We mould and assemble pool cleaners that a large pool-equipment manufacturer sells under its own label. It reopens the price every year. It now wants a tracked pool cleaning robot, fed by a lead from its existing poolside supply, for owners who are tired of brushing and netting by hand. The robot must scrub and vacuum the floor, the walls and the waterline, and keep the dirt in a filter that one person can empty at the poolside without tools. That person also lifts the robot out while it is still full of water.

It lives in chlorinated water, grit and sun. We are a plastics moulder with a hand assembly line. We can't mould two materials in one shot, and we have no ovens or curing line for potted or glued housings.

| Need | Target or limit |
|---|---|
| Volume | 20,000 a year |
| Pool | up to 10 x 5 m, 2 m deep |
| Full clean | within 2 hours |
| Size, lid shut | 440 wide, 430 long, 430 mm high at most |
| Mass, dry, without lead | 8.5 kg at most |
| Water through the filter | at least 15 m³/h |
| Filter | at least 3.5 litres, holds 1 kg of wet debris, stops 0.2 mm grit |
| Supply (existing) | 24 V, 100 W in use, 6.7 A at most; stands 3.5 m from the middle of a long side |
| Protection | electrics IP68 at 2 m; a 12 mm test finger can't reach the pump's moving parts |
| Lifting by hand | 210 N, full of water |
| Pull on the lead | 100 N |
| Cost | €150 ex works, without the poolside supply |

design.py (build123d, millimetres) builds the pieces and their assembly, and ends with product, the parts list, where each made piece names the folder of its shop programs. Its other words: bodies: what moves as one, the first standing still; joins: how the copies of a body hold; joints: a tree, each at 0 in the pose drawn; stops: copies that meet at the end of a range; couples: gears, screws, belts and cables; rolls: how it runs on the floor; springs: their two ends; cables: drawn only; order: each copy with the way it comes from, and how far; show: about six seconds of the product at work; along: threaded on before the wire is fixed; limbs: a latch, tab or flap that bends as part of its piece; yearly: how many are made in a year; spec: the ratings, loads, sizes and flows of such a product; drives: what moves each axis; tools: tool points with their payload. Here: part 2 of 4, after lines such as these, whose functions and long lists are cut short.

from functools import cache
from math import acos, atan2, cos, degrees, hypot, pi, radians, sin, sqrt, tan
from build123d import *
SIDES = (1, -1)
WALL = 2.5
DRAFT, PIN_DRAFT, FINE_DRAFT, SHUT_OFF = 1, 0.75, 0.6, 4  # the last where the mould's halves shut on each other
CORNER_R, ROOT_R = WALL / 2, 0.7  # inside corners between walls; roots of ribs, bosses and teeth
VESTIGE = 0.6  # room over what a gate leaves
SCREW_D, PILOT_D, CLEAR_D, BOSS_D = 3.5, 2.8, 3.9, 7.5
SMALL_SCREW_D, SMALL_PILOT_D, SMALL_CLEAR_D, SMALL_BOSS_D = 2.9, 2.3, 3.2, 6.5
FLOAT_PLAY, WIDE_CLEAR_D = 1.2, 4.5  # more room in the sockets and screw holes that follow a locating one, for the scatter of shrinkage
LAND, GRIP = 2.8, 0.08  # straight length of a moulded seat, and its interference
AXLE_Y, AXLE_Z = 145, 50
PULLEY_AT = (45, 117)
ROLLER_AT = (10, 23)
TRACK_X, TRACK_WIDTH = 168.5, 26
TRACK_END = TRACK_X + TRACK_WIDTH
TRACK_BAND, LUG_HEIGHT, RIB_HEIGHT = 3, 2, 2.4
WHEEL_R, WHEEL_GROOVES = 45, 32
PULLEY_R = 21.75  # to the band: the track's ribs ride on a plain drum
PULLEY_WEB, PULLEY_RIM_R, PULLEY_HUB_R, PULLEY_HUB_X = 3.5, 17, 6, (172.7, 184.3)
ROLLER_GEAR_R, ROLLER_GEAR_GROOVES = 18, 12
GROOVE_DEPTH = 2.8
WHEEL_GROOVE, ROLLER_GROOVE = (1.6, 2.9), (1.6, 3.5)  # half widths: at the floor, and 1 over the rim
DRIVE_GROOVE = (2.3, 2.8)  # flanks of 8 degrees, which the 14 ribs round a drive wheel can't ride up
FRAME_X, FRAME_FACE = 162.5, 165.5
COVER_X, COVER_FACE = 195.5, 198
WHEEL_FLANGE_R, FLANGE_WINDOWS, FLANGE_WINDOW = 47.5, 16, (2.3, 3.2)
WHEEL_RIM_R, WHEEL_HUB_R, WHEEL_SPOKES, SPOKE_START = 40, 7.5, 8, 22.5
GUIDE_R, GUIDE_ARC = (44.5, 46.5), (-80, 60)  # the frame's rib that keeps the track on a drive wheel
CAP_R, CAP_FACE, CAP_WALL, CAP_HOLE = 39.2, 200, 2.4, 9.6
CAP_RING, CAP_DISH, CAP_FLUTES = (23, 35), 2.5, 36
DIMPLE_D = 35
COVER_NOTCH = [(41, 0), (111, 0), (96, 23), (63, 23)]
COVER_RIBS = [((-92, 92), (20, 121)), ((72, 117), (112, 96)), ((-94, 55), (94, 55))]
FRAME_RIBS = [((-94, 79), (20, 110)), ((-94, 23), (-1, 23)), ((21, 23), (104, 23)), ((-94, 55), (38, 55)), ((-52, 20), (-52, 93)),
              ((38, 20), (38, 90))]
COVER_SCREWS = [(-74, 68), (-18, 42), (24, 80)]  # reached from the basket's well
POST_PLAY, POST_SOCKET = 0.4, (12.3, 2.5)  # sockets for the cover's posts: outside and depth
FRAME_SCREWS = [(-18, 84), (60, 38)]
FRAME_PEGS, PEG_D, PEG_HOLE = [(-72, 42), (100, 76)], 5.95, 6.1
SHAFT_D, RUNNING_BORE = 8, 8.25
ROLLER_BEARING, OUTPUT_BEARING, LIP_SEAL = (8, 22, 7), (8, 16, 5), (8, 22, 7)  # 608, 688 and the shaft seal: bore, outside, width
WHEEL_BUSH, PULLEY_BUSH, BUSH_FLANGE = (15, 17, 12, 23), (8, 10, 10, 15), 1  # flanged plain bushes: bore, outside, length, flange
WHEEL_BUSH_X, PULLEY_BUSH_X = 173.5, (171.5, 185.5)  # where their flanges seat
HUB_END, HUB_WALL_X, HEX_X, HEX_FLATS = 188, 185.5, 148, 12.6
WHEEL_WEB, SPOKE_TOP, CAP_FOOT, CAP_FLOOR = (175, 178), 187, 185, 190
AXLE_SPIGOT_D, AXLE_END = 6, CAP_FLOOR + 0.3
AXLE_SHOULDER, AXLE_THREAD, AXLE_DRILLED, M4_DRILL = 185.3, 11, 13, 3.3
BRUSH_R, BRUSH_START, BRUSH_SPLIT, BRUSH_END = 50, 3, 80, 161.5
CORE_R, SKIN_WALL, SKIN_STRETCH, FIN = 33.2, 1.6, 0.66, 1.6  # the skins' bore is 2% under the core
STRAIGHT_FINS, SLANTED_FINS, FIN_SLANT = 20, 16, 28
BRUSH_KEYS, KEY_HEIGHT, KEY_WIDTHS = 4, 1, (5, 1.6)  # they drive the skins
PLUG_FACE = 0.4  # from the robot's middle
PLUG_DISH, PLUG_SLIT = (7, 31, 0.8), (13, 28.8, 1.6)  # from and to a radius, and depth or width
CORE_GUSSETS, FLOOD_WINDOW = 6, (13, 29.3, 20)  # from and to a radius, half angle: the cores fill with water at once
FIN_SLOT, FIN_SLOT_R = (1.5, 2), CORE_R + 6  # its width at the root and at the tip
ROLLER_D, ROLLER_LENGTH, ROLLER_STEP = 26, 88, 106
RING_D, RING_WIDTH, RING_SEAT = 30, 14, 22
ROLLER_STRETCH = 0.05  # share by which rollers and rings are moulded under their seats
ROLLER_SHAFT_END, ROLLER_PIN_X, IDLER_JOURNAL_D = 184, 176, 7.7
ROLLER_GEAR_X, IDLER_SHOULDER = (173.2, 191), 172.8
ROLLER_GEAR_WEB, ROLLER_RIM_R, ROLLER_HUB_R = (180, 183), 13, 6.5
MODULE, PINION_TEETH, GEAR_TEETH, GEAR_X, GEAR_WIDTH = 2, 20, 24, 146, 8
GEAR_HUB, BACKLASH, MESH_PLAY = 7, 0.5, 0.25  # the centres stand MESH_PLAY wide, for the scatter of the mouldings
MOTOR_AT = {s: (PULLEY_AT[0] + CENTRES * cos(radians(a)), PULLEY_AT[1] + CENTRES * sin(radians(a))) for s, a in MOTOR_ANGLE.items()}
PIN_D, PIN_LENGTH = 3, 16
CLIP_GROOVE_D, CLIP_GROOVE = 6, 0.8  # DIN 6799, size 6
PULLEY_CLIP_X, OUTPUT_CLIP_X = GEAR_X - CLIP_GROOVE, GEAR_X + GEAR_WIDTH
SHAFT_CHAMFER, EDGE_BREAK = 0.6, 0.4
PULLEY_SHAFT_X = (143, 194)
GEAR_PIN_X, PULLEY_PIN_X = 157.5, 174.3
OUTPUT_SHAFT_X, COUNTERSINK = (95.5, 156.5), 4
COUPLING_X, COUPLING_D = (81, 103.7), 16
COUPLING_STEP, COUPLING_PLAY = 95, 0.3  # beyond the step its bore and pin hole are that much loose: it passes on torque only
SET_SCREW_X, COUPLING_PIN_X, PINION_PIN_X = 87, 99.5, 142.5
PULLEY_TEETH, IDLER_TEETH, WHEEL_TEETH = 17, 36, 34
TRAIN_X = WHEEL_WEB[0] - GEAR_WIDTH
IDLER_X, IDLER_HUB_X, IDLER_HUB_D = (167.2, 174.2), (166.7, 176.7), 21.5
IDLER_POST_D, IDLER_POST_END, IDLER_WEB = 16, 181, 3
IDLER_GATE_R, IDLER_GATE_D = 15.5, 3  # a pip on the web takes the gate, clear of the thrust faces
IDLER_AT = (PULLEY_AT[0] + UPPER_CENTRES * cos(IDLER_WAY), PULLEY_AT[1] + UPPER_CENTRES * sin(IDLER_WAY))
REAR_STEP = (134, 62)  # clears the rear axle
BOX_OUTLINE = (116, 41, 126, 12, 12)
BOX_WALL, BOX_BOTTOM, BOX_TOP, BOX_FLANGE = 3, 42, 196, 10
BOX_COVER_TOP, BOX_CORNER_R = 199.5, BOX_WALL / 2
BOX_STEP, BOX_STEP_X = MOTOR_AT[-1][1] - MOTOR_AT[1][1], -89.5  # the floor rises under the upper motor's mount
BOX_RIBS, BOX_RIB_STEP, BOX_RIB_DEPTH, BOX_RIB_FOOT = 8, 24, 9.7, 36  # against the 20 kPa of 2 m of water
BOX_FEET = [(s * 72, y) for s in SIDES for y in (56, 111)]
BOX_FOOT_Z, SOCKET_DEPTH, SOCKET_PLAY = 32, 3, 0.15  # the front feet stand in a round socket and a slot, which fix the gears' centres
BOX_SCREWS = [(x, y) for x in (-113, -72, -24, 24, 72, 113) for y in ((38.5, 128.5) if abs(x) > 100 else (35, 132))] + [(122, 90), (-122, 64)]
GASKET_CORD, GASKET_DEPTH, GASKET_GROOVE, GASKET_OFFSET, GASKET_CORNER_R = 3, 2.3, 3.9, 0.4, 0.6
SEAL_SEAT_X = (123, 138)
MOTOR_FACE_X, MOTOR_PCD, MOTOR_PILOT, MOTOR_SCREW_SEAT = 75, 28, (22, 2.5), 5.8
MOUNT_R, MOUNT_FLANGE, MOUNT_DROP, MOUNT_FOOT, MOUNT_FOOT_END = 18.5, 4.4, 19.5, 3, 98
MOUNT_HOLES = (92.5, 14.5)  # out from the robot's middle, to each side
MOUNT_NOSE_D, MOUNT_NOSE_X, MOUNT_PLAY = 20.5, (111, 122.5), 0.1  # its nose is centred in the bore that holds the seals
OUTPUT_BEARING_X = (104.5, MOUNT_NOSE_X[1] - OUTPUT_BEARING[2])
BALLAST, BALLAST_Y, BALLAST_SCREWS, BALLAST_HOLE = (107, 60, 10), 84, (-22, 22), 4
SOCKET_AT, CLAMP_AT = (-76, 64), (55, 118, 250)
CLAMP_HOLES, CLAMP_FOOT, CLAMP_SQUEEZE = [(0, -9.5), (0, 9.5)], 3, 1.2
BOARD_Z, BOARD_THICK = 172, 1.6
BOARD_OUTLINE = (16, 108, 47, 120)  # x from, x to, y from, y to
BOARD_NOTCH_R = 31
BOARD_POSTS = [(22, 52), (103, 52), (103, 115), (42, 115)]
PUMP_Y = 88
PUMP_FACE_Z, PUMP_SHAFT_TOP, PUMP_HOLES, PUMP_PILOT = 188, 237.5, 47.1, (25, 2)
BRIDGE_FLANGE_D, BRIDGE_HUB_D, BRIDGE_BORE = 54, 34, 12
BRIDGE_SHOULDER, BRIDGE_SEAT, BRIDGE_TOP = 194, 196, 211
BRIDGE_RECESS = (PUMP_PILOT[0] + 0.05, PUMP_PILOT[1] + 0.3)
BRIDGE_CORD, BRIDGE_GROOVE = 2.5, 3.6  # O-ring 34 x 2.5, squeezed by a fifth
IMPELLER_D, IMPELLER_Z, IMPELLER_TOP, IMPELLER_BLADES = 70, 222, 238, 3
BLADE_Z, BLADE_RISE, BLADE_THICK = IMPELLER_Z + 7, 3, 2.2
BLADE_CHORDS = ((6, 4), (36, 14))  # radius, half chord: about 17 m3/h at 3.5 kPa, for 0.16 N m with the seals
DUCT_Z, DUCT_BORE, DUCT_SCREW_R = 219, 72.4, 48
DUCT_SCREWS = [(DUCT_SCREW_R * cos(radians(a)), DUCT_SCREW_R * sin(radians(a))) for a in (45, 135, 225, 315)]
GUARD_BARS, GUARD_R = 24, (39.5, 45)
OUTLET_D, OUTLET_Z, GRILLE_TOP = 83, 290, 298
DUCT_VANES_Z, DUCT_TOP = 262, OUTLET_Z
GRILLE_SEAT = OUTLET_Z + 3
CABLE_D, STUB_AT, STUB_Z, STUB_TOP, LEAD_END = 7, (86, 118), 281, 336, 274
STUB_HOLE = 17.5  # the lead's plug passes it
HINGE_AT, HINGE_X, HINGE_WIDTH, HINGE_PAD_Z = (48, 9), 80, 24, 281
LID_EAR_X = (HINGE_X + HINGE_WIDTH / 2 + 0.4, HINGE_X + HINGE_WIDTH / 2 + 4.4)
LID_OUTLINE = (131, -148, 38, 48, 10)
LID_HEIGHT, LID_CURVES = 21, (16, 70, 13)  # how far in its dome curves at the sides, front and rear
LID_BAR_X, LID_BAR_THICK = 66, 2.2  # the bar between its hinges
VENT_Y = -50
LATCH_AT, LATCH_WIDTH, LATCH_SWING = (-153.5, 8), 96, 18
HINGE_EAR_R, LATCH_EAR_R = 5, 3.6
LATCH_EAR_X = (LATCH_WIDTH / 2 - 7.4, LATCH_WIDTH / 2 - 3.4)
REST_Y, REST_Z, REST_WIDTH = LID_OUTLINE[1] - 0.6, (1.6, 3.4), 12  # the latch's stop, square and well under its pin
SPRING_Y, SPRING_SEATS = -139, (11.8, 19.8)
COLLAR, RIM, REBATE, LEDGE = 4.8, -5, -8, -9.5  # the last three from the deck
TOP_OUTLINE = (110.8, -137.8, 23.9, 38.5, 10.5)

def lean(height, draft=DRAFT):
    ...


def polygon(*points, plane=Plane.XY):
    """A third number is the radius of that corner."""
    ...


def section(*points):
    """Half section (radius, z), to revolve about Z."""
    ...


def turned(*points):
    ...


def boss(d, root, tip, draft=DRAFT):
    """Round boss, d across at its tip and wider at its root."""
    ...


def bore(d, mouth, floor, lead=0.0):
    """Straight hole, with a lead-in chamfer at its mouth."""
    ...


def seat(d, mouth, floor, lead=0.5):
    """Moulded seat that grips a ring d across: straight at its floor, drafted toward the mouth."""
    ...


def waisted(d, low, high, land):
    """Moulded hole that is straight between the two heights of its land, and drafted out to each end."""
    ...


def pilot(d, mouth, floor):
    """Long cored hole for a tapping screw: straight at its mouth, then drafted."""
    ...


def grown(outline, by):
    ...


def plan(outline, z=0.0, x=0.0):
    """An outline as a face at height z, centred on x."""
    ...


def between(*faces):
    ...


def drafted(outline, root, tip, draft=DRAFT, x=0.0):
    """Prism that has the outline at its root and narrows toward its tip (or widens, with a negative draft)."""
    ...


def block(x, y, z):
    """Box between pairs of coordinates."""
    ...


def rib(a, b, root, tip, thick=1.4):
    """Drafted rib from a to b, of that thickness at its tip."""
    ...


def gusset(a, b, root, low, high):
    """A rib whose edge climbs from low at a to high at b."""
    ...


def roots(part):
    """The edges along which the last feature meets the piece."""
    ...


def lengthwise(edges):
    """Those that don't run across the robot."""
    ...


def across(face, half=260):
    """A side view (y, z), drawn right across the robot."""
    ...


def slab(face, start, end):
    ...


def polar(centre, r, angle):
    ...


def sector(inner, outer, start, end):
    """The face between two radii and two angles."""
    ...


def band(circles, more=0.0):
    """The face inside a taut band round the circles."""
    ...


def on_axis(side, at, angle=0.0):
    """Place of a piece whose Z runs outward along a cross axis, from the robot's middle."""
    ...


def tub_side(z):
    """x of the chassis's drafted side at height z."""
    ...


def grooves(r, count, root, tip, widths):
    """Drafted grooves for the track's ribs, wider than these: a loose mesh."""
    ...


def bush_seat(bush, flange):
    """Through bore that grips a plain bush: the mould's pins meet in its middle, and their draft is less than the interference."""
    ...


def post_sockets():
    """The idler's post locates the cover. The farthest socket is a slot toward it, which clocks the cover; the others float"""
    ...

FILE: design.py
def make_side_frame(side):
    wheels = [(y, AXLE_Z) for y in (-AXLE_Y, AXLE_Y)]
    outline = [(*wheels[0], 22), (-95, 26, 12), (*ROLLER_AT, 15), (95, 26, 12), (*wheels[1], 22), (*PULLEY_AT, 17)]
    bushes = [(wheels, WHEEL_BUSH, WHEEL_BUSH_X), ([PULLEY_AT], PULLEY_BUSH, PULLEY_BUSH_X[0])]
    top = FRAME_FACE + ROLLER_BEARING[2]
    with BuildPart() as frame:
        add(slab(band(outline), FRAME_X, FRAME_FACE))
        with Locations(wheels[1]):  # it shields the drive wheel's gear, and guides the track
            add([bore(2 * GUIDE_R[1], FRAME_X, FRAME_FACE), slab(sector(*GUIDE_R, *GUIDE_ARC), FRAME_FACE, TRACK_X - 0.5)])
        # stiffening ribs, seats of the bushes and of the roller's bearing
        for a, b in FRAME_RIBS:
            add(rib(a, b, FRAME_FACE - 1, top - 1, 1.6))
        for places, bush, flange in bushes:
            with Locations(*places):
                add(boss(bush[3], FRAME_FACE - 1, flange))
                fillet(roots(frame), CORNER_R)
                add(bush_seat(bush, flange), mode=Mode.SUBTRACT)
        with Locations(ROLLER_AT):
            add(boss(ROLLER_BEARING[1] + 2 * WALL, FRAME_FACE - 1, top))
            add([seat(ROLLER_BEARING[1], top, FRAME_FACE), waisted(ROLLER_BEARING[1] - 4, FRAME_X, top, (FRAME_X + 1.4, FRAME_X + 1.6))],
                mode=Mode.SUBTRACT)
        with Locations(IDLER_AT):  # hollow post for the idler gear
            add(boss(IDLER_HUB_D, FRAME_FACE - 1, IDLER_HUB_X[0] - 0.2))
            fillet(roots(frame), ROOT_R)
            add(boss(IDLER_POST_D, FRAME_FACE, IDLER_POST_END, FINE_DRAFT))
            chamfer(frame.edges().group_by(Axis.Z)[-1], 0.5)
            add(boss(IDLER_POST_D - 2 * WALL, IDLER_POST_END + 1, FRAME_FACE, FINE_DRAFT), mode=Mode.SUBTRACT)
        # pads that lie on the chassis's drafted side, pegs, sockets for the cover's posts
        for y, z in COVER_SCREWS + FRAME_SCREWS:
            with Locations((y, z)):
                add(boss(7, FRAME_X + 1, tub_side(z + 3.5)))
        for y, z in FRAME_PEGS:
            with Locations((y, z)):
                add(boss(PEG_D, FRAME_X + 1, tub_side(z) - WALL, FINE_DRAFT))
                add(boss(2.6, FRAME_FACE + 1, tub_side(z) - WALL + 2), mode=Mode.SUBTRACT)
        with Locations(*COVER_SCREWS):
            add(boss(POST_SOCKET[0], FRAME_FACE - 1, FRAME_FACE + POST_SOCKET[1]))
            add(bore(WIDE_CLEAR_D, 158, top), mode=Mode.SUBTRACT)
        add(post_sockets(), mode=Mode.SUBTRACT)
        for y, z in FRAME_SCREWS:
            with Locations((y, z)):
                add(boss(BOSS_D, FRAME_FACE - 1, top + 2))
                fillet(roots(frame), ROOT_R)
                add(pilot(PILOT_D, tub_side(z + 3.5), top), mode=Mode.SUBTRACT)
        if side < 0:
            mirror(about=Plane.XY, mode=Mode.REPLACE)
    return frame.part


def make_left_frame():
    return make_side_frame(1)


def make_right_frame():
    return make_side_frame(-1)


def make_side_cover(side):
    with BuildPart() as cover:
        with BuildSketch(Plane.XY.offset(COVER_X)) as face:
            add(band([(-AXLE_Y, AXLE_Z, WHEEL_R - 1), (AXLE_Y, AXLE_Z, WHEEL_R - 1), (PULLEY_AT[0] + 3, PULLEY_AT[1] + 11, 12), (-100, 82, 24)]))
            for s in SIDES:
                with Locations((s * AXLE_Y, AXLE_Z)):
                    Circle(CAP_R + 1.8, mode=Mode.SUBTRACT)
                Polygon(*[(s * y, z) for y, z in ((128, 0), (220, 0), (220, 110), (150, 110), (AXLE_Y, AXLE_Z))][::s], align=None, mode=Mode.SUBTRACT)
                Polygon(*[(s * y, z) for y, z in COVER_NOTCH][::s], align=None, mode=Mode.SUBTRACT)  # lets sand out
            fillet([v for v in face.vertices() if 30 < abs(v.X) < 112 and v.Y < 25], 5)
        extrude(amount=COVER_FACE - COVER_X)
        chamfer(cover.faces().sort_by(Axis.Z)[-1].outer_wire().edges(), 0.8)
        # shelves under the track's upper runs, and a rib along the middle
        for a, b in COVER_RIBS:
            add(rib(a, b, COVER_X + 1, 176, 1.4))
        with Locations(IDLER_AT):  # socket that steadies the idler's post and keeps the gear on it
            add(boss(IDLER_HUB_D - 1, COVER_X + 1, IDLER_HUB_X[1] + 0.3, FINE_DRAFT))
            fillet(roots(cover), ROOT_R)
            add(boss(IDLER_POST_D - 0.2, IDLER_HUB_X[1], COVER_X, FINE_DRAFT), mode=Mode.SUBTRACT)
        with Locations(PULLEY_AT):  # the bush's boss, tied by ribs to a ring behind the dimple
            flange, ring = PULLEY_BUSH_X[1], DIMPLE_D / 2 - 2.5
            add([boss(PULLEY_BUSH[3], COVER_X + 1, flange),
                 turned((ring - 1.9, COVER_X + 1), (ring + 0.1, COVER_X + 1), (ring, flange + 2), (ring - 1.8, flange + 2))])
            with PolarLocations(0, 6):
                add(rib((PULLEY_BUSH[1] / 2 + 1, 0), (ring - 1, 0), COVER_X + 1, flange + 2.5))
            add(bore(PULLEY_BUSH[1] - GRIP, flange, COVER_X - 0.5, 0.4), mode=Mode.SUBTRACT)
            add(turned((0, COVER_FACE - 1.2), (DIMPLE_D / 2 - 3.5, COVER_FACE - 1.2), (DIMPLE_D / 2, COVER_FACE), (0, COVER_FACE)),
                mode=Mode.SUBTRACT)
        with Locations(ROLLER_AT):  # hollow pin for the roller gear
            add([boss(10.5, COVER_X + 1, ROLLER_GEAR_X[1] + 0.4), boss(IDLER_JOURNAL_D - 0.1, COVER_X, ROLLER_SHAFT_END + 1, FINE_DRAFT)])
            add(boss(4, ROLLER_SHAFT_END, COVER_X), mode=Mode.SUBTRACT)
        with Locations(*COVER_SCREWS):
            add(boss(BOSS_D, COVER_X + 1, FRAME_FACE, FINE_DRAFT))
            fillet(roots(cover), ROOT_R)
            add(pilot(PILOT_D, FRAME_FACE, COVER_X), mode=Mode.SUBTRACT)
        if side < 0:
            mirror(about=Plane.XY, mode=Mode.REPLACE)
    return cover.part


def make_left_cover():
    return make_side_cover(1)


def make_right_cover():
    return make_side_cover(-1)


def hexagon(flats, z):
    return Pos(0, 0, z) * polygon(*[polar((0, 0), flats / sqrt(3), 60 * k) for k in range(6)])


def gear_ring(teeth):
    """Teeth of the gear train on a rim, which stands inward from the web of the pulley or the drive wheel"""
    rim = MODULE * (teeth / 2 - 1.25) - 2.3
    return slab(gear_face(teeth), TRAIN_X, WHEEL_WEB[0]) - boss(2 * rim - 0.3, TRAIN_X, WHEEL_WEB[0])


def make_track_wheel(driven):
    """A front wheel has a flange for the track and a hexagon for the brush; a rear one has a gear, and drives the track."""
    flange, (web_in, web_out) = TRACK_X - 0.5, WHEEL_WEB
    journal, thrust = WHEEL_BUSH[0] / 2 - 0.05, WHEEL_BUSH_X + BUSH_FLANGE + 0.2
    tip = journal - lean(thrust - FRAME_X, FINE_DRAFT)
    inboard = [(WHEEL_R, web_in)] if driven else [(WHEEL_RIM_R, web_in, CORNER_R), (WHEEL_RIM_R + 1.3, flange - 2), (WHEEL_FLANGE_R, flange - 2),
                                                  (WHEEL_FLANGE_R, flange), (WHEEL_R, flange)]
    rim = [*inboard, (WHEEL_R - 0.3, TRACK_END), (WHEEL_RIM_R + 0.2, TRACK_END), (WHEEL_RIM_R - 0.2, web_out, CORNER_R)]
    hub = [(WHEEL_HUB_R + 0.2, web_out, CORNER_R), (WHEEL_HUB_R, HUB_END), (0, HUB_END), (0, FRAME_X), (tip - 0.5, FRAME_X), (tip, FRAME_X + 0.5),
           (journal, thrust), (WHEEL_BUSH[3] / 2 - 1, thrust), (WHEEL_BUSH[3] / 2 - 0.7, web_in)]
    with BuildPart() as wheel:
        revolve(section(*rim, *hub), Axis.Z)
        if driven:
            add(grooves(WHEEL_R, WHEEL_GROOVES, web_in - 0.5, TRACK_END, DRIVE_GROOVE), mode=Mode.SUBTRACT)
            add([gear_ring(WHEEL_TEETH), boss(HEX_FLATS, FRAME_X, HEX_X)])
            on_web = wheel.edges().filter_by(GeomType.CIRCLE).filter_by_position(Axis.Z, web_in - 0.01, web_in + 0.01)
            fillet(on_web.sort_by(SortBy.LENGTH)[-1], CORNER_R)  # inside the gear's rim
        else:
            add(grooves(WHEEL_R, WHEEL_GROOVES, flange, TRACK_END, WHEEL_GROOVE), mode=Mode.SUBTRACT)
            with BuildSketch(Plane.XY.offset(flange)):  # windows that let sand out of the grooves
                with PolarLocations(WHEEL_R - GROOVE_DEPTH + FLANGE_WINDOW[0] / 2 + 0.2, FLANGE_WINDOWS):
                    Rectangle(*FLANGE_WINDOW)
            extrude(amount=-2, mode=Mode.SUBTRACT)
            loft([hexagon(HEX_FLATS, FRAME_X), hexagon(HEX_FLATS - 0.35, HEX_X)], ruled=True)
        with PolarLocations(0, WHEEL_SPOKES, SPOKE_START):
            add(rib((WHEEL_HUB_R - 0.5, 0), (WHEEL_RIM_R + 0.5, 0), web_out - 1, SPOKE_TOP, 1.6))
        fillet([edge for edge in roots(wheel) if (edge @ 0.5).Z < SPOKE_TOP - 0.1], ROOT_R)
        with BuildSketch(Plane.XY.offset(web_in)):  # drain windows
            count = WHEEL_SPOKES * (1 if driven else 2)
            with PolarLocations(WHEEL_RIM_R - (15 if driven else 7), count, SPOKE_START + 180 / count):
                RectangleRounded(6, 8, 1.5)
        extrude(amount=web_out - web_in, mode=Mode.SUBTRACT)
        add(waisted(RUNNING_BORE, HEX_X, HUB_WALL_X, (HUB_WALL_X - LAND, HUB_WALL_X)), mode=Mode.SUBTRACT)
        add(bore(AXLE_SPIGOT_D + 0.25, HUB_END, HEX_X), mode=Mode.SUBTRACT)
    return wheel.part


def make_wheel():
    return make_track_wheel(False)


def make_drive_wheel():
    return make_track_wheel(True)


def spoke_notches():
    notch = rib((CAP_R - 3, 0), (CAP_R + 1, 0), CAP_FOOT - 1, SPOKE_TOP + 0.2, 2)
    return [Rot(0, 0, SPOKE_START + 360 * k / WHEEL_SPOKES) * notch for k in range(WHEEL_SPOKES)]


def make_wheel_cap():
    """The axle's washer keeps it on, by the floor of its well; notches in its skirt take the wheel's spokes."""
    top, dish, (inner, outer), well, hole = CAP_FACE, CAP_FACE - CAP_DISH, CAP_RING, CAP_HOLE / 2, (AXLE_SPIGOT_D + 0.25) / 2
    outside = [(hole, CAP_FLOOR), (well - 0.1, CAP_FLOOR), (well, dish), (inner, dish), (outer, top), (CAP_R - 1, top), (CAP_R, top - 1),
               (CAP_R + 0.2, CAP_FOOT)]
    inside = [(CAP_R - 1.7, CAP_FOOT), (CAP_R - 2, top - CAP_WALL, CORNER_R), (outer, top - CAP_WALL), (inner, dish - CAP_WALL),
              (well + 2, dish - CAP_WALL, CORNER_R), (well + 1.8, HUB_END), (hole, HUB_END)]
    with BuildPart() as cap:
        revolve(section(*outside, *inside), Axis.Z)
        add(spoke_notches(), mode=Mode.SUBTRACT)
        with PolarLocations(0, CAP_FLUTES):  # flutes in the dished ring
            start = polygon((-0.6, dish + 0.6), (0, dish - 0.1), (0.6, dish + 0.6), plane=Plane.YZ.offset(inner + 0.5))
            end = polygon((-1.8, top + 0.2), (0, top - 1.3), (1.8, top + 0.2), plane=Plane.YZ.offset(outer - 0.5))
            add(between(start, end), mode=Mode.SUBTRACT)
    return cap.part


def pin_hub(web, tip, pin, hole=SHAFT_D + 0.1):
    """A hub from the middle of a web, and the bore and slot in it that take a shaft and its cross pin."""
    way, reach = (1 if tip > web else -1), PIN_LENGTH / 2 + 0.3
    hub = boss(13.5, web, tip) + Rot(0, 0, 90) * drafted((3.5, -reach - 1.8, reach + 1.8, 3, 3), tip, web, -DRAFT)
    floor = pin - way * PIN_D / 2
    slot = drafted((PIN_D / 2 + 0.05, -reach, reach, 0, 0), floor, tip + way, -FINE_DRAFT)
    reliefs = [drafted((1.3, *sorted((s * 5.6, s * (reach - 0.3))), 0, 0), web + way * 1.5, floor + way, -FINE_DRAFT) for s in SIDES]
    return hub, [*(Rot(0, 0, 90) * each for each in (slot, *reliefs)), waisted(hole, web - 16, web + 16, (web - LAND, web + LAND))]


def make_pulley():
    """A plain drum under the track's apex, with the first gear of the train."""
    drum, rim, (tip, hub_end) = PULLEY_R - RIB_HEIGHT, PULLEY_RIM_R, PULLEY_HUB_X
    web_in, web_out = WHEEL_WEB[0], WHEEL_WEB[0] + PULLEY_WEB
    hub, cuts = pin_hub((web_in + web_out) / 2, tip, PULLEY_PIN_X)
    with BuildPart() as pulley:
        revolve(section((0, web_in), (drum, web_in), (drum - 0.2, TRACK_END), (rim + 0.2, TRACK_END), (rim, web_out), (PULLEY_HUB_R + 0.1, web_out),
                        (PULLEY_HUB_R, hub_end), (0, hub_end)), Axis.Z)
        add([gear_ring(PULLEY_TEETH), hub])
        add(cuts, mode=Mode.SUBTRACT)
    return pulley.part


def make_idler_gear():
    """It turns on a post of the side frame"""
    (low, high), (start, end), hub = IDLER_X, IDLER_HUB_X, IDLER_HUB_D / 2
    rim, middle = MODULE * (IDLER_TEETH / 2 - 1.25) - 2.3, (low + high) / 2
    with BuildPart() as gear:
        add(slab(gear_face(IDLER_TEETH), low, high))
        for face, web, tip in ((low, middle - IDLER_WEB / 2, start), (high, middle + IDLER_WEB / 2, end)):
            revolve(section((0, face), (rim, face), (rim - 0.2, web), (0, web)), Axis.Z, mode=Mode.SUBTRACT)
            add(boss(2 * hub, web, tip))
        with Locations((IDLER_GATE_R, 0)):
            add(boss(IDLER_GATE_D, middle, end))
        add(boss(IDLER_POST_D + 0.25, start, IDLER_POST_END, FINE_DRAFT), mode=Mode.SUBTRACT)
    return gear.part


def make_roller_gear():
    (start, end), (web_in, web_out), rim = ROLLER_GEAR_X, ROLLER_GEAR_WEB, ROLLER_RIM_R
    hub, cuts = pin_hub((web_in + web_out) / 2, start, ROLLER_PIN_X, SHAFT_D - GRIP)
    with BuildPart() as gear:
        revolve(section((rim + 0.2, start), (ROLLER_GEAR_R, start), (ROLLER_GEAR_R - 0.2, end), (rim + 0.2, end), (rim, web_out, ROOT_R),
                        (ROLLER_HUB_R + 0.2, web_out, ROOT_R), (ROLLER_HUB_R, end), (0, end), (0, web_in), (rim, web_in, ROOT_R)), Axis.Z)
        add(grooves(ROLLER_GEAR_R, ROLLER_GEAR_GROOVES, start - 0.5, end, ROLLER_GROOVE), mode=Mode.SUBTRACT)
        add(hub)
        fillet(roots(gear), ROOT_R)
        add(cuts, mode=Mode.SUBTRACT)
    return gear.part


def gear_face(teeth):
    """Involute teeth of 20 degrees, with rounded roots; each gear gives half of the backlash."""
    pitch = MODULE * teeth / 2
    base, root, tip = pitch * cos(radians(20)), pitch - 1.25 * MODULE, pitch + MODULE
    foot = max(base, root + MODULE / 2)  # the flanks are radial below it
    involute = lambda r: degrees(tan(acos(base / r)) - acos(base / r))
    half = lambda r: degrees((pi * MODULE - BACKLASH) / 4 / pitch) + involute(pitch) - involute(max(r, foot))
    edges = []
    for k in range(teeth):
        at = lambda r, s, step=0: polar((0, 0), r, 360 * (k + step) / teeth + s * half(r))
        edges += [Edge.make_line(at(root, -1), at(foot, -1)), Edge.make_three_point_arc(at(foot, -1), at(pitch, -1), at(tip, -1)),
                  Edge.make_line(at(tip, -1), at(tip, 1)),
                  Edge.make_three_point_arc(at(tip, 1), at(pitch, 1), at(foot, 1)), Edge.make_line(at(foot, 1), at(root, 1)),
                  Edge.make_line(at(root, 1), at(root, -1, 1))]
    face = Face(Wire(edges))
    return face.fillet_2d(ROOT_R, [v for v in face.vertices() if hypot(v.X, v.Y) < root + 0.01])


def make_spur(teeth, pin):
    """A final gear: teeth on a rim, a web, and a hub toward its cross pin"""
    low, high = GEAR_X, GEAR_X + GEAR_WIDTH
    rim, middle = MODULE * (teeth / 2 - 1.25) - 2.3, GEAR_X + GEAR_WIDTH / 2
    hub, cuts = pin_hub(middle, high + GEAR_HUB if pin > high else low - GEAR_HUB, pin)
    with BuildPart() as gear:
        add(slab(gear_face(teeth), low, high))
        for face, web in ((low, middle - 1.5), (high, middle + 1.5)):
            revolve(section((6.4, face), (rim, face), (rim - 0.2, web), (6.6, web)), Axis.Z, mode=Mode.SUBTRACT)
        add(hub)
        add(cuts, mode=Mode.SUBTRACT)
    return gear.part


def make_final_gear():
    return make_spur(GEAR_TEETH, GEAR_PIN_X)


def make_pinion():
    return make_spur(PINION_TEETH, PINION_PIN_X)


# ---------------------------------------------------------------- shafts

def cross_holes(*places, d=PIN_D):
    return [Pos(0, 0, z) * Rot(0, 90, 0) * bore(d, -12, 12) for z in places]


def shaft_outline(start, end, groove):
    """Half section of a shaft with chamfered ends and a groove for a clip."""
    r, neck = SHAFT_D / 2, CLIP_GROOVE_D / 2
    return [(0, start), (r - SHAFT_CHAMFER, start), (r, start + SHAFT_CHAMFER), (r, groove), (neck, groove), (neck, groove + CLIP_GROOVE),
            (r, groove + CLIP_GROOVE), (r, end - SHAFT_CHAMFER), (r - SHAFT_CHAMFER, end), (0, end)]


def make_pulley_shaft():
    with BuildPart() as shaft:
        revolve(section(*shaft_outline(*PULLEY_SHAFT_X, PULLEY_CLIP_X)), Axis.Z)
        add(cross_holes(GEAR_PIN_X, PULLEY_PIN_X), mode=Mode.SUBTRACT)
    return shaft.part


def make_output_shaft():
    """Its cross holes are countersunk at both ends."""
    r = SHAFT_D / 2
    with BuildPart() as shaft:
        revolve(section(*shaft_outline(*OUTPUT_SHAFT_X, OUTPUT_CLIP_X)), Axis.Z)
        with Locations(*[Pos(0, 0, z) * Rot(0, s * 90, 0) for z in (COUPLING_PIN_X, PINION_PIN_X) for s in SIDES]):
            add(bore(PIN_D, r, 0, (COUNTERSINK - PIN_D) / 2), mode=Mode.SUBTRACT)
    return shaft.part


def make_coupling():
    with BuildPart() as coupling:
        add(bore(COUPLING_D, *COUPLING_X))
        add([bore(SHAFT_D, *COUPLING_X), bore(SHAFT_D + COUPLING_PLAY, COUPLING_STEP, COUPLING_X[1])], mode=Mode.SUBTRACT)
        chamfer([edge for k in (0, -1) for edge in coupling.edges().group_by(Axis.Z)[k]], EDGE_BREAK)
        add([*cross_holes(COUPLING_PIN_X, d=PIN_D + COUPLING_PLAY), Pos(0, 0, SET_SCREW_X) * Rot(0, 90, 0) * bore(4, 0, 12)], mode=Mode.SUBTRACT)  # M4
    return coupling.part


def make_axle():
    """Both wheels turn freely on it, each behind a washer on a spigot."""
    r, spigot, c = SHAFT_D / 2, AXLE_SPIGOT_D / 2, EDGE_BREAK
    with BuildPart() as axle:
        revolve(section((0, 0), (r, 0), (r, AXLE_SHOULDER - c), (r - c, AXLE_SHOULDER), (spigot, AXLE_SHOULDER), (spigot, AXLE_END - c),
                        (spigot - c, AXLE_END), (0, AXLE_END)), Axis.Z)
        with Locations((0, 0, AXLE_END)):  # M4
            add(turned((0, 0), (2, 0), (2, -AXLE_THREAD), (M4_DRILL / 2, -AXLE_THREAD), (M4_DRILL / 2, -AXLE_DRILLED),
                       (0, -AXLE_DRILLED - 0.3 * M4_DRILL)), mode=Mode.SUBTRACT)
        mirror(about=Plane.XY)
    return axle.part


def make_roller_shaft():
    """Pinned to the left gear; the right one idles on the thinner end."""
    r, journal, end, c = SHAFT_D / 2, IDLER_JOURNAL_D / 2, ROLLER_SHAFT_END, SHAFT_CHAMFER
    with BuildPart() as shaft:
        revolve(section((0, -end), (journal - c, -end), (journal, c - end), (journal, -IDLER_SHOULDER), (r, -IDLER_SHOULDER), (r, end - c),
                        (r - c, end), (0, end)), Axis.Z)
        add(cross_holes(ROLLER_PIN_X), mode=Mode.SUBTRACT)
    return shaft.part


# ---------------------------------------------------------------- brush and roller

def core_r(z):
    """The brush core narrows toward the wheel, so that its skins slide on."""
    return CORE_R - lean(z - BRUSH_START, FINE_DRAFT)


def brush_keys(height, play=0.0):
    """Tapered ribs along the core, that high over it."""
    ends = [Pos(0, 0, z) * polygon((core_r(z) - 1, -w / 2), (core_r(z) + height, -w / 2), (core_r(z) + height, w / 2), (core_r(z) - 1, w / 2))
            for z, w in zip((BRUSH_START, BRUSH_END), [width + play for width in KEY_WIDTHS])]
    return [Rot(0, 0, 360 * k / BRUSH_KEYS) * between(*ends) for k in range(BRUSH_KEYS)]


def make_brush_core():
    start, end = BRUSH_START, BRUSH_END
    with BuildPart() as core:
        revolve(section((core_r(start) - 2, start), (core_r(start), start), (core_r(end), end), (0, end), (0, HEX_X), (9.2, HEX_X), (9.4, end - WALL),
                        (core_r(end - WALL) - 2, end - WALL)), Axis.Z)
        add(brush_keys(KEY_HEIGHT))
        with PolarLocations(0, CORE_GUSSETS, 180 / CORE_GUSSETS):  # gussets round the socket, and flood windows between them
            add(rib((8.5, 0), (core_r(end) - 1, 0), end - 1, HEX_X + 1, 1.2))
        with PolarLocations(0, CORE_GUSSETS):
            inner, outer, half = FLOOD_WINDOW
            add(slab(sector(inner, outer, -half, half), end - WALL, end), mode=Mode.SUBTRACT)
        loft([hexagon(HEX_FLATS + 0.25, end), hexagon(HEX_FLATS - 0.1, HEX_X)], ruled=True, mode=Mode.SUBTRACT)
    return core.part


def make_core_plug():
    start, depth = BRUSH_START, 10
    grip = lambda z: core_r(z) - 2 + 0.03
    with BuildPart() as plug:
        revolve(section((0, PLUG_FACE), (CORE_R + 1.5, PLUG_FACE), (CORE_R + 1.5, start), (grip(start), start),
                        (grip(start + depth - 1), start + depth - 1), (grip(start) - 0.8, start + depth),
                        (grip(start) - 2, start + depth), (grip(start) - 2.2, start), (6.6, start), (6.4, start + depth), (0, start + depth)), Axis.Z)
        add(waisted(RUNNING_BORE, PLUG_FACE, start + depth, (PLUG_FACE, start - 1 + LAND)), mode=Mode.SUBTRACT)
        inner, outer, dish = PLUG_DISH
        revolve(section((inner, PLUG_FACE), (outer + dish, PLUG_FACE), (outer, PLUG_FACE + dish), (inner + dish, PLUG_FACE + dish)), Axis.Z,
                mode=Mode.SUBTRACT)
        inner, outer, width = PLUG_SLIT  # it vents this end of the core
        add(block((-width / 2, width / 2), (inner, outer), (0, start)), mode=Mode.SUBTRACT)
    return plug.part


def sleeve(start, end):
    """Section of a brush skin, stretched over the core."""
    return section((core_r(start) - SKIN_STRETCH, start), (core_r(start) + SKIN_WALL, start), (core_r(end) + SKIN_WALL, end),
                   (core_r(end) - SKIN_STRETCH, end))


def fin_slot():
    """The tapered slot that parts each straight fin in two."""
    middle, (root, tip) = (BRUSH_START + BRUSH_SPLIT) / 2, FIN_SLOT
    return turned((FIN_SLOT_R, middle - root / 2), (BRUSH_R + 1, middle - tip / 2), (BRUSH_R + 1, middle + tip / 2), (FIN_SLOT_R, middle + root / 2))

def make_inner_skin():
    start, end = BRUSH_START, BRUSH_SPLIT
    root = core_r(start) + 0.5
    fin = lambda z, thick, tip: Pos(0, 0, z) * polygon((root - lean(z - start, FINE_DRAFT), -thick / 2 - 0.3), (tip, -thick / 2), (tip, thick / 2),
                                                       (root - lean(z - start, FINE_DRAFT), thick / 2 + 0.3))
    with BuildPart() as skin:
        revolve(sleeve(start, end), Axis.Z)
        with PolarLocations(0, STRAIGHT_FINS):
            add(between(fin(start, FIN, BRUSH_R), fin(end, FIN, BRUSH_R)))
        add(fin_slot(), mode=Mode.SUBTRACT)
        add(brush_keys(KEY_HEIGHT - SKIN_STRETCH, 0.4), mode=Mode.SUBTRACT)
    return skin.part


def make_outer_skin(hand):
    """Two rows of slanted fins, which sweep toward the middle."""
    start, end = BRUSH_SPLIT, BRUSH_END
    row = (end - start) / 2
    with BuildPart() as fins:
        for k in range(2):
            with Locations((0, 0, start + row * (k + 0.5))):
                with PolarLocations(0, SLANTED_FINS, k * 180 / SLANTED_FINS):
                    add(Rot(hand * FIN_SLANT, 0, 0) * block((CORE_R - 5, BRUSH_R + 1), (-FIN / 2, FIN / 2), (-row * 0.52, row * 0.52)))
        revolve(section((core_r(start) + 1, start), (BRUSH_R, start), (BRUSH_R, end), (core_r(end) + 1, end)), Axis.Z, mode=Mode.INTERSECT)
        revolve(sleeve(start, end), Axis.Z)
        add(brush_keys(KEY_HEIGHT - SKIN_STRETCH, 0.4), mode=Mode.SUBTRACT)
    return fins.part


def make_left_skin():
    return make_outer_skin(1)


def make_right_skin():
    return make_outer_skin(-1)


def make_roller():
    r, seat, hole, end = ROLLER_D / 2, RING_SEAT / 2, SHAFT_D / 2 * (1 - ROLLER_STRETCH), ROLLER_LENGTH / 2
    half = [(hole + 0.5, end), (seat - 0.5, end), (seat, end - 0.5), (seat, end - RING_WIDTH), (r, end - RING_WIDTH)]
    with BuildPart() as roller:
        revolve(section((hole, end - 0.5), *half, *[(x, -z) for x, z in half[::-1]], (hole, 0.5 - end)), Axis.Z)
    return roller.part


def make_roller_ring():
    with BuildPart() as ring:
        Cylinder(RING_D / 2, RING_WIDTH)
        fillet(ring.edges().filter_by(GeomType.CIRCLE), 1)
        Cylinder(RING_SEAT / 2 * (1 - ROLLER_STRETCH), RING_WIDTH, mode=Mode.SUBTRACT)
    return ring.part


# ---------------------------------------------------------------- sealed motor unit

def mount_screws():
    return [(s * MOUNT_HOLES[0], y + k * MOUNT_HOLES[1], z - MOUNT_DROP) for s, (y, z) in MOTOR_AT.items() for k in SIDES]


@cache
def box_body(inset):
    """The box as a solid, or what lies that far inside it; its wall keeps its thickness round each corner."""
    top, floor, convex, concave = BOX_TOP + (5 if inset else 0), BOX_BOTTOM + inset, BOX_CORNER_R + BOX_WALL - inset, BOX_CORNER_R + inset
    step = BOX_STEP_X + inset
    view = polygon((-150, floor + BOX_STEP), (step - lean(BOX_STEP, 2), floor + BOX_STEP, concave), (step, floor, convex), (150, floor), (150, 220),
                   (-150, 220), plane=Plane.XZ)
    with BuildPart() as body:
        add(drafted(grown(BOX_OUTLINE, lean(top - BOX_TOP, FINE_DRAFT) - inset), top, BOX_BOTTOM - 1, FINE_DRAFT))
        extrude(view, 150, dir=(0, 1, 0), mode=Mode.INTERSECT)
        fillet(body.edges().filter_by(Axis.X).group_by(Axis.Z)[0], convex)
    return body.part


def seal_seats():
    """At each output shaft, one stepped bore for the nose of the motor's mount and for two lip seals."""
    start, end = SEAL_SEAT_X
    return [on_axis(s, at) * (bore(LIP_SEAL[1] - GRIP, end, start, 0.6) + bore(MOUNT_NOSE_D + MOUNT_PLAY, end, MOUNT_NOSE_X[0] - 2))
            for s, at in MOTOR_AT.items()]


def box_ribs(top):
    """Ribs that run down both long walls and under the floor; at the rear they step in, to clear the chassis."""
    front, rear, foot, step = BOX_OUTLINE[1] - BOX_RIB_DEPTH, BOX_OUTLINE[2] + BOX_RIB_DEPTH, BOX_RIB_FOOT, REAR_STEP[1] + 4
    drop = lambda z: lean(top - z, FINE_DRAFT)
    view = across(polygon((front, top), (front + drop(foot + 6), foot + 6), (front + 7, foot), (rear - 10, foot), (rear - 5.4, foot + 5),
                          (rear - 5, step), (rear - drop(step + 10), step + 10), (rear, top)))
    return [view & between(*[plan((half, front - 1, rear + 1, 0, 0), z, (k - (BOX_RIBS - 1) / 2) * BOX_RIB_STEP) for half, z in ((2.05, top), (0.65, foot))])
            for k in range(BOX_RIBS)]


def gasket_groove():
    outer, inner = (grown(BOX_OUTLINE, GASKET_OFFSET + s * GASKET_GROOVE / 2) for s in SIDES)
    with BuildPart() as groove:
        add(drafted(outer, BOX_TOP, BOX_TOP - GASKET_DEPTH))
        add(drafted(inner, BOX_TOP, BOX_TOP - GASKET_DEPTH, -DRAFT), mode=Mode.SUBTRACT)
        fillet(groove.edges().group_by(Axis.Z)[0], GASKET_CORNER_R)
    return groove.part


def make_motor_box():
    flange = BOX_TOP - 4.2
    with BuildPart() as box:
        add(box_body(0))
        add(drafted(grown(BOX_OUTLINE, BOX_FLANGE), BOX_TOP, flange))
        fillet(roots(box), BOX_CORNER_R)
        add([on_axis(side, at) * boss(LIP_SEAL[1] + 2 * BOX_WALL, BOX_OUTLINE[0] - BOX_WALL - 1, SEAL_SEAT_X[1]) for side, at in MOTOR_AT.items()])
        fillet(roots(box), CORNER_R)
        with Locations(*BOX_FEET):
            add(boss(BOSS_D, BOX_BOTTOM + 1, BOX_FOOT_Z))
        fillet(roots(box), CORNER_R)
        with Locations(*[(x, BALLAST_Y) for x in BALLAST_SCREWS]):
            add(boss(BOSS_D, BOX_BOTTOM + 1, BOX_FOOT_Z + 0.5))
        fillet(roots(box), ROOT_R)
        add(box_ribs(flange + 1))
        fillet(lengthwise(roots(box)), ROOT_R)
        add(box_body(BOX_WALL), mode=Mode.SUBTRACT)
        add(seal_seats(), mode=Mode.SUBTRACT)
        add(gasket_groove(), mode=Mode.SUBTRACT)
        with Locations(*BOX_SCREWS):
            add(boss(BOSS_D - 0.5, flange + 1, BOX_TOP - 13))
            add(bore(PILOT_D, BOX_TOP, BOX_TOP - 11, 0.4), mode=Mode.SUBTRACT)
        with Locations(*BOX_FEET):
            add(bore(PILOT_D, BOX_FOOT_Z, BOX_BOTTOM + 0.5, 0.4), mode=Mode.SUBTRACT)
        with Locations(*[(x, BALLAST_Y) for x in BALLAST_SCREWS]):
            add(bore(PILOT_D, BOX_BOTTOM + BOX_WALL, BOX_FOOT_Z + 3, 0.4), mode=Mode.SUBTRACT)
        height = MOTOR_AT[1][1] - MOUNT_DROP - BOX_BOTTOM - BOX_WALL
        for x, y, z in mount_screws():
            with Locations((x, y)):
                add(boss(BOSS_D, z - height - 2, z))
                add(bore(PILOT_D, z, z - height + 1, 0.4), mode=Mode.SUBTRACT)
    return box.part


def make_ballast():
    with BuildPart() as ballast:
        Box(*BALLAST)
        with Locations(*[(x, 0) for x in BALLAST_SCREWS]):
            Hole(BALLAST_HOLE / 2)
    return ballast.part


def make_gasket():
    path = plan(grown(BOX_OUTLINE, GASKET_OFFSET)).outer_wire()
    with BuildPart() as gasket:
        with BuildSketch(Plane(origin=path @ 0, z_dir=path % 0)):
            Circle(GASKET_CORD / 2)
        sweep(path=path)
    return gasket.part


def pump_screws():
    return [(x * PUMP_HOLES / 2, PUMP_Y + y * PUMP_HOLES / 2) for x in SIDES for y in SIDES]


def make_box_cover():
    low, high = BOX_TOP, BOX_COVER_TOP
    with BuildPart() as cover:
        add(drafted(grown(BOX_OUTLINE, BOX_FLANGE), low, high))
        add(drafted(grown(BOX_OUTLINE, -BOX_WALL - 0.3), low + 1, low - 4, 2) - drafted(grown(BOX_OUTLINE, -BOX_WALL - 2.5), low + 1, low - 4,
                                                                                        -DRAFT))  # locating lip
        for x in (-100, -52, 60, 100):
            add(rib((x, BOX_OUTLINE[1] + 3), (x, BOX_OUTLINE[2] - 3), high - 1, high + 6, 2))
        with Locations((0, PUMP_Y)):
            # the heat bridge's hub passes through; a ring round it is the stop for its O-ring
            groove = BRIDGE_HUB_D / 2 + BRIDGE_GROOVE
            add(turned((groove, low), (groove + WALL, low), (groove + WALL, BRIDGE_SHOULDER), (groove, BRIDGE_SHOULDER)))
            add(boss(BRIDGE_HUB_D + 0.2, high + 1, low, FINE_DRAFT), mode=Mode.SUBTRACT)
            with PolarLocations(0, GUARD_BARS):
                add(rib((GUARD_R[0], 0), (GUARD_R[1], 0), high - 1, DUCT_Z, 1.5))
            with Locations(*DUCT_SCREWS):
                add(boss(BOSS_D, high - 1, DUCT_Z))
                add(pilot(PILOT_D, DUCT_Z, high), mode=Mode.SUBTRACT)
        with Locations(*pump_screws()):
            add([boss(BOSS_D, low + 1, PUMP_FACE_Z), boss(BOSS_D, high - 1, high + 1.5)])
            add(bore(PILOT_D, PUMP_FACE_Z, low + 2, 0.4), mode=Mode.SUBTRACT)
        with Locations(*BOARD_POSTS):
            add(boss(SMALL_BOSS_D - 0.5, low + 1, BOARD_Z, FINE_DRAFT))
            add(pilot(SMALL_PILOT_D, BOARD_Z, low), mode=Mode.SUBTRACT)
        with Locations(SOCKET_AT):
            add(bore(16.2, low - 1, high + 1), mode=Mode.SUBTRACT)  # the supply socket's M16 x 1.5
        with Locations(*BOX_SCREWS):
            add(bore(CLEAR_D, low - 1, high + 1), mode=Mode.SUBTRACT)
    return cover.part


def make_heat_bridge():
    """The pump motor's face lies on it, in thermal paste; its hub holds the lip seals and stands in the stream, at 0.5 K/W."""
    flange, hub, hole, seal, recess = (d / 2 for d in (BRIDGE_FLANGE_D, BRIDGE_HUB_D, BRIDGE_BORE, LIP_SEAL[1], BRIDGE_RECESS[0]))
    low, floor, top, c = PUMP_FACE_Z, PUMP_FACE_Z + BRIDGE_RECESS[1], BRIDGE_TOP, SHAFT_CHAMFER
    with BuildPart() as bridge:
        revolve(section((recess + c, low), (flange - c, low), (flange, low + c), (flange, BRIDGE_SHOULDER), (hub, BRIDGE_SHOULDER), (hub, top - c),
                        (hub - c, top), (seal + c, top), (seal, top - c), (seal, BRIDGE_SEAT), (hole, BRIDGE_SEAT), (hole, floor), (recess, floor),
                        (recess, low + c)), Axis.Z)
    return bridge.part


def make_cable_clamp():
    """It arches over the cable, which runs along X, and squeezes it into the saddle."""
    reach, centre = CLAMP_HOLES[1][1] + 4, 1 - CLAMP_SQUEEZE
    with BuildPart() as clamp:
        add([block((-5, 5), (-reach, reach), (0, CLAMP_FOOT)), on_axis(1, (0, centre)) * bore(CABLE_D + 2 * CLAMP_FOOT, -5, 5)])
        add(drafted((4.5, -reach, reach, 3, 3), 0, 8), mode=Mode.INTERSECT)
        add(on_axis(1, (0, centre)) * bore(CABLE_D, -5, 5), mode=Mode.SUBTRACT)
        with Locations(*CLAMP_HOLES):
            add(bore(CLEAR_D, 0, 8), mode=Mode.SUBTRACT)
    return clamp.part


def mount_holes():
    """Holes up through the mount's foot: two for its screws, and one on through the tube for the coupling's set screw."""
    up = lambda x, z: Pos(x, 0, z) * Rot(-90, 0, 0)
    return [*(up(s * MOUNT_HOLES[1], MOUNT_HOLES[0]) * bore(CLEAR_D, -MOUNT_DROP - 1, MOUNT_FOOT + 1 - MOUNT_DROP) for s in SIDES),
            up(0, SET_SCREW_X) * bore(7, -MOUNT_DROP - 1, -7)]


def make_motor_mount():
    """One moulding centres the gearbox, both bearings of the output shaft, and itself in the box; its foot stands at -Y."""
    face, back, (nose_in, nose_out), (inner, outer) = MOTOR_FACE_X, MOTOR_FACE_X + MOUNT_FLANGE, MOUNT_NOSE_X, OUTPUT_BEARING_X
    nose, grip, room, shoulder = MOUNT_NOSE_D / 2, (OUTPUT_BEARING[1] - GRIP) / 2, COUPLING_D / 2 + 0.5, OUTPUT_BEARING[1] / 2 - 1.2
    recess, floor, foot = (MOTOR_PILOT[0] + 0.1) / 2, face + MOTOR_PILOT[1] + 0.2, -MOUNT_DROP
    tip, inner_end = nose - lean(nose_out - nose_in, FINE_DRAFT), inner + OUTPUT_BEARING[2]
    mouth = grip + lean(OUTPUT_BEARING[2] - LAND, FINE_DRAFT)
    with BuildPart() as mount:
        with BuildSketch(Plane.XY.offset(face)):
            Circle(MOUNT_R)
            Rectangle(2 * MOUNT_R, MOUNT_DROP, align=(Align.CENTER, Align.MAX))
            with PolarLocations(MOTOR_PCD / 2, 4, 45):
                Circle(SMALL_CLEAR_D / 2, mode=Mode.SUBTRACT)
        extrude(amount=MOUNT_FLANGE)
        revolve(section((0, back), (11, back), (nose + 0.4, nose_in - 0.5), (nose, nose_in), (tip, nose_out - 0.6), (tip - 0.6, nose_out),
                        (0, nose_out)), Axis.Z)
        fillet(mount.edges().filter_by(GeomType.CIRCLE).filter_by(lambda edge: abs(edge.radius - 11) < 0.01), CORNER_R)
        with PolarLocations(MOTOR_PCD / 2, 4, 45):  # flat seats for the screws' heads
            add(boss(MOTOR_SCREW_SEAT, back + 2, back), mode=Mode.SUBTRACT)
        taper = lean(MOUNT_FOOT_END - back, FINE_DRAFT)
        heel = foot + MOUNT_FOOT + taper
        add(across(polygon((foot, back - 1), (heel + 2, back - 1), (heel + 2, back), (heel, back, CORNER_R), (foot + MOUNT_FOOT, MOUNT_FOOT_END),
                           (foot, MOUNT_FOOT_END)))
            & between(plan((MOUNT_R, foot, 0, 0, 0), back), plan((MOUNT_R - taper, foot, 0, 0, 0), MOUNT_FOOT_END)))
        add([rib((s * 5.5, foot + 1), (s * 5.5, -8), back, MOUNT_FOOT_END, 1.5) for s in SIDES])
        add(gusset((0, MOUNT_R - 1), (0, 10), back, back + 1, MOUNT_FOOT_END))
        revolve(section((0, face), (recess, face), (recess, floor), (room + 0.28, floor), (room, inner - 0.5), (mouth, inner),
                        (grip, inner_end - LAND), (grip, inner_end), (shoulder + 0.1, inner_end), (shoulder, outer), (grip, outer), (grip, outer + LAND),
                        (mouth, nose_out - 0.4), (mouth + 0.4, nose_out), (0, nose_out)), Axis.Z, mode=Mode.SUBTRACT)
        add(mount_holes(), mode=Mode.SUBTRACT)
    return mount.part


def on_board(x, y):
    """The board hangs with its parts downward, and its origin on the pump's axis."""
    return x, PUMP_Y - y


def make_control_board():
    x0, x1, y0, y1 = BOARD_OUTLINE
    with BuildPart() as board:
        with BuildSketch():
            with Locations(on_board((x0 + x1) / 2, (y0 + y1) / 2)):
                Rectangle(x1 - x0, y1 - y0)
            Circle(BOARD_NOTCH_R, mode=Mode.SUBTRACT)
            with Locations(*[on_board(*at) for at in BOARD_POSTS]):
                Circle(SMALL_CLEAR_D / 2, mode=Mode.SUBTRACT)
        extrude(amount=BOARD_THICK)
    return board.part


# ---------------------------------------------------------------- pump


def under_blades():
    """All that lies under the blades' middles, and under their lower edges."""
    low, high = BLADE_Z - BLADE_RISE, BLADE_Z + BLADE_RISE
    step = lean(high - low + 1, SHUT_OFF)
    ramp = between(*(polygon((-c, high), (c, low), (c, low - 1), (-c - step, low - 1), plane=Plane.YZ.offset(r)) for r, c in BLADE_CHORDS))
    ramp &= boss(IMPELLER_D + 0.4, low - 2, high + 1, SHUT_OFF)
    return block((-200, 200), (-200, 200), (0, low)) + [Rot(0, 0, 360 * k / IMPELLER_BLADES) * ramp for k in range(IMPELLER_BLADES)]


def make_impeller():
    """Turning anticlockwise seen from above, it drives the water upward"""
    low, high = BLADE_Z - BLADE_RISE, BLADE_Z + BLADE_RISE
    t = BLADE_THICK / 2
    with BuildPart() as impeller:
        with PolarLocations(0, IMPELLER_BLADES):
            add(between(*(polygon((-c, high - t), (c, low - t), (c, low + t), (-c, high + t), plane=Plane.YZ.offset(r)) for r, c in BLADE_CHORDS)))
        add(bore(IMPELLER_D, IMPELLER_Z, IMPELLER_TOP), mode=Mode.INTERSECT)
        # the hub is drafted both ways from the parting
        revolve(section((0, IMPELLER_Z), (7.2, IMPELLER_Z), (7, IMPELLER_TOP - 2), (6, IMPELLER_TOP), (0, IMPELLER_TOP)), Axis.Z)
        add(boss(14.5, high + 1, IMPELLER_Z) & under_blades())
        for z, way in ((BLADE_Z + LAND, 1), (BLADE_Z - LAND, -1)):
            with BuildSketch(Plane.XY.offset(z)) as hole:  # the motor's shaft, 8 with a flat at 7
                Circle(SHAFT_D / 2 + 0.03)
                with Locations((3.03 + 2, 0)):
                    Rectangle(4, 10, mode=Mode.SUBTRACT)
            extrude(amount=10, dir=(0, 0, way), taper=-FINE_DRAFT, mode=Mode.SUBTRACT)
        extrude(hole.sketch, 2 * LAND, dir=(0, 0, 1), mode=Mode.SUBTRACT)
    return impeller.part


def duct_r(z):
    return DUCT_BORE / 2 - (z - BLADE_Z) * tan(radians(FINE_DRAFT))


def make_duct():
    """A bell mouth, a tube round the impeller, and vanes that straighten the jet"""
    foot, top = DUCT_Z + WALL, DUCT_TOP
    with BuildPart() as duct:
        revolve(section((duct_r(foot) + 3, DUCT_Z), (GUARD_R[1], DUCT_Z), (GUARD_R[1], foot), (duct_r(foot) + 3.4, foot), (duct_r(foot + 2) + WALL, foot + 2),
                        (duct_r(top) + WALL, top), (duct_r(top), top), (duct_r(foot + 1.5), foot + 1.5)), Axis.Z)
        with BuildSketch(Plane.XY.offset(DUCT_Z)):
            for x, y in DUCT_SCREWS:
                with Locations(Rot(0, 0, degrees(atan2(y, x))) * Pos(DUCT_SCREW_R - 1, 0)):
                    RectangleRounded(13, 11, 3)
            with Locations(*DUCT_SCREWS):
                Circle(CLEAR_D / 2, mode=Mode.SUBTRACT)
        extrude(amount=WALL)
        add(boss(BOSS_D + 0.5, top, DUCT_VANES_Z, FINE_DRAFT))
        with PolarLocations(0, 5):
            add(rib((3, 0), (duct_r(top) + 1.2, 0), top, DUCT_VANES_Z, 1.3))
        add(pilot(PILOT_D, top, DUCT_VANES_Z + 2), mode=Mode.SUBTRACT)
    return duct.part


def make_grille():
    low, r = OUTLET_Z, OUTLET_D / 2 - 0.5
    with BuildPart() as grille:
        for ring, thick in ((r - 1.5, 3), (28, 1.8), (17.5, 1.8)):
            revolve(section((ring - thick / 2, low), (ring + thick / 2, low), (ring + thick / 2 - 0.2, GRILLE_TOP),
                            (ring - thick / 2 + 0.2, GRILLE_TOP)), Axis.Z)
        add(boss(13, low, GRILLE_TOP))
        with PolarLocations(0, 12, 15):
            add(rib((5.5, 0), (r - 1.5, 0), low, GRILLE_TOP, 1.5))
        with BuildSketch(Plane.XZ):  # the dome
            with BuildLine():
                ThreePointArc((r + 1, low + 3), (r - 14, GRILLE_TOP - 1.6), (6, GRILLE_TOP - 0.1))
                Polyline((6, GRILLE_TOP - 0.1), (0, GRILLE_TOP - 0.1), (0, GRILLE_TOP + 1), (r + 1, GRILLE_TOP + 1), (r + 1, low + 3))
            make_face()
        revolve(axis=Axis.Z, mode=Mode.SUBTRACT)
        add([boss(8, GRILLE_TOP, GRILLE_SEAT), bore(CLEAR_D, low, GRILLE_TOP)], mode=Mode.SUBTRACT)
        # its spokes stand on the duct, and its rim clears the gate on the shell's outlet
        revolve(section((r - 3.5, low), (r + 1, low), (r + 1, low + VESTIGE), (r - 3.2, low + VESTIGE)), Axis.Z, mode=Mode.SUBTRACT)
    return grille.part


def make_cable_relief():
    hole, neck, under_deck = CABLE_D / 2, STUB_HOLE / 2 - 0.05, STUB_Z - WALL
    with BuildPart() as relief:
        revolve(section((hole, under_deck - 4), (neck - 0.4, under_deck - 4), (neck + 0.75, under_deck - 1), (neck + 0.75, under_deck),
                        (neck, under_deck), (neck, STUB_Z), (11.5, STUB_Z), (11.1, STUB_Z + 4), (5.5, STUB_Z + 4.5), (5, STUB_TOP), (hole, STUB_TOP)),
                Axis.Z)
        # a groove from below lets its barb give
        add(turned((hole + 1.6, under_deck - 4), (neck - 1.7, under_deck - 4), (neck - 1.9, STUB_Z + 1.5), (hole + 1.8, STUB_Z + 1.5)), mode=Mode.SUBTRACT)
    return relief.part


# ---------------------------------------------------------------- lid, latch and hinges: X and Y lie on the deck

@cache
def lid_body(inset):
    """The lid as a solid: its walls rise in quarter ellipses to a flat crown."""
    half, front, rear, front_r, rear_r = LID_OUTLINE
    rows, first, last = [], -1.5 * bool(inset), 85
    for k in range(11):
        t = radians(first + (last - first) * k / 10)
        z = (LID_HEIGHT - inset) * sin(t) / sin(radians(last))
        side_in, front_in, rear_in = (inset + (curve - inset) * (1 - cos(t)) + z * tan(radians(DRAFT)) for curve in LID_CURVES)
        rows.append(plan((half - side_in, front + front_in, rear - rear_in, front_r - side_in, rear_r - inset), z).outer_wire())
    return Solid.make_loft(rows)


def ear(x, pivot, r, wall, root):
    """An upright ear between two x, from the foot of a wall out to a round end over the pivot."""
    y, z = pivot
    way = 1 if y > root else -1
    with BuildSketch() as view:
        Polygon(*[(root, 0.2), (wall, 0.2), (y + way * (r + 0.3), z - r), (y + way * r, z + r), (root, z + r)][::way], align=None)
        fillet(view.vertices().sort_by_distance((y + way * r, z + r, 0))[0], r - 0.2)
    return across(view.face()) & drafted((abs(x[1] - x[0]) / 2, y - 30, y + 30, 0, 0), 0, z + r + 1, FINE_DRAFT, (x[0] + x[1]) / 2)


def lid_pin_holes():
    """Holes for the hinge pins and the latch pins, on the left."""
    return [on_axis(1, HINGE_AT) * bore(4.25, LID_EAR_X[0] - 1, LID_EAR_X[1] + 1),
            on_axis(1, LATCH_AT) * bore(3.25, LATCH_EAR_X[0] - 1, LATCH_EAR_X[1] + 1)]


def make_lid():
    top = LID_HEIGHT
    skirt = grown(TOP_OUTLINE, -4.2)
    with BuildPart() as lid:
        add(lid_body(0))
        for side in SIDES:
            add(ear([side * x for x in LID_EAR_X], HINGE_AT, HINGE_EAR_R, LID_OUTLINE[2] - 0.3, LID_OUTLINE[2] - 4))
            add(ear([side * x for x in LATCH_EAR_X], LATCH_AT, LATCH_EAR_R, LID_OUTLINE[1] + 0.3, LID_OUTLINE[1] + 10))
        with Locations((0, SPRING_Y)):  # seat of the latch's spring
            add([boss(8, 5, SPRING_SEATS[0]), boss(3.6, 5, SPRING_SEATS[0] + 3)])
        add(drafted((REST_WIDTH / 2 + 1, REST_Y, REST_Y + 5, 0, 0), 0, REST_Z[1] + 0.4, FINE_DRAFT))  # pad that the latch rests on
        rear, (y, z) = LID_OUTLINE[2], HINGE_AT
        bar = polygon((rear - 2, 0), (rear + 0.05, 0), (rear + 0.2, z - LID_BAR_THICK, ROOT_R), (y, z - LID_BAR_THICK), (y, z), (rear - 3.5, z))
        add(across(bar) & drafted((LID_BAR_X, rear - 5, y + 5, 0, 0), 0, z, SHUT_OFF))
        add(lid_body(WALL), mode=Mode.SUBTRACT)
        # the skirt that presses the basket's top onto its ledge, and the basket onto its seal
        hoop = drafted(skirt, RIM, top, -FINE_DRAFT) - drafted(grown(skirt, -1.3), RIM, top, FINE_DRAFT)
        add(hoop & (lid_body(WALL / 2) + block((-120, 120), (-140, 30), (RIM, 1))))
        with Locations((0, VENT_Y)):
            add(bore(8, top + 1, top - 5), mode=Mode.SUBTRACT)
        with Locations(*[(s * 6.2, VENT_Y) for s in SIDES]):
            add(bore(2, top + 1, top - 5), mode=Mode.SUBTRACT)
        add([*lid_pin_holes(), *(hole.mirror(Plane.YZ) for hole in lid_pin_holes())], mode=Mode.SUBTRACT)
    return lid.part
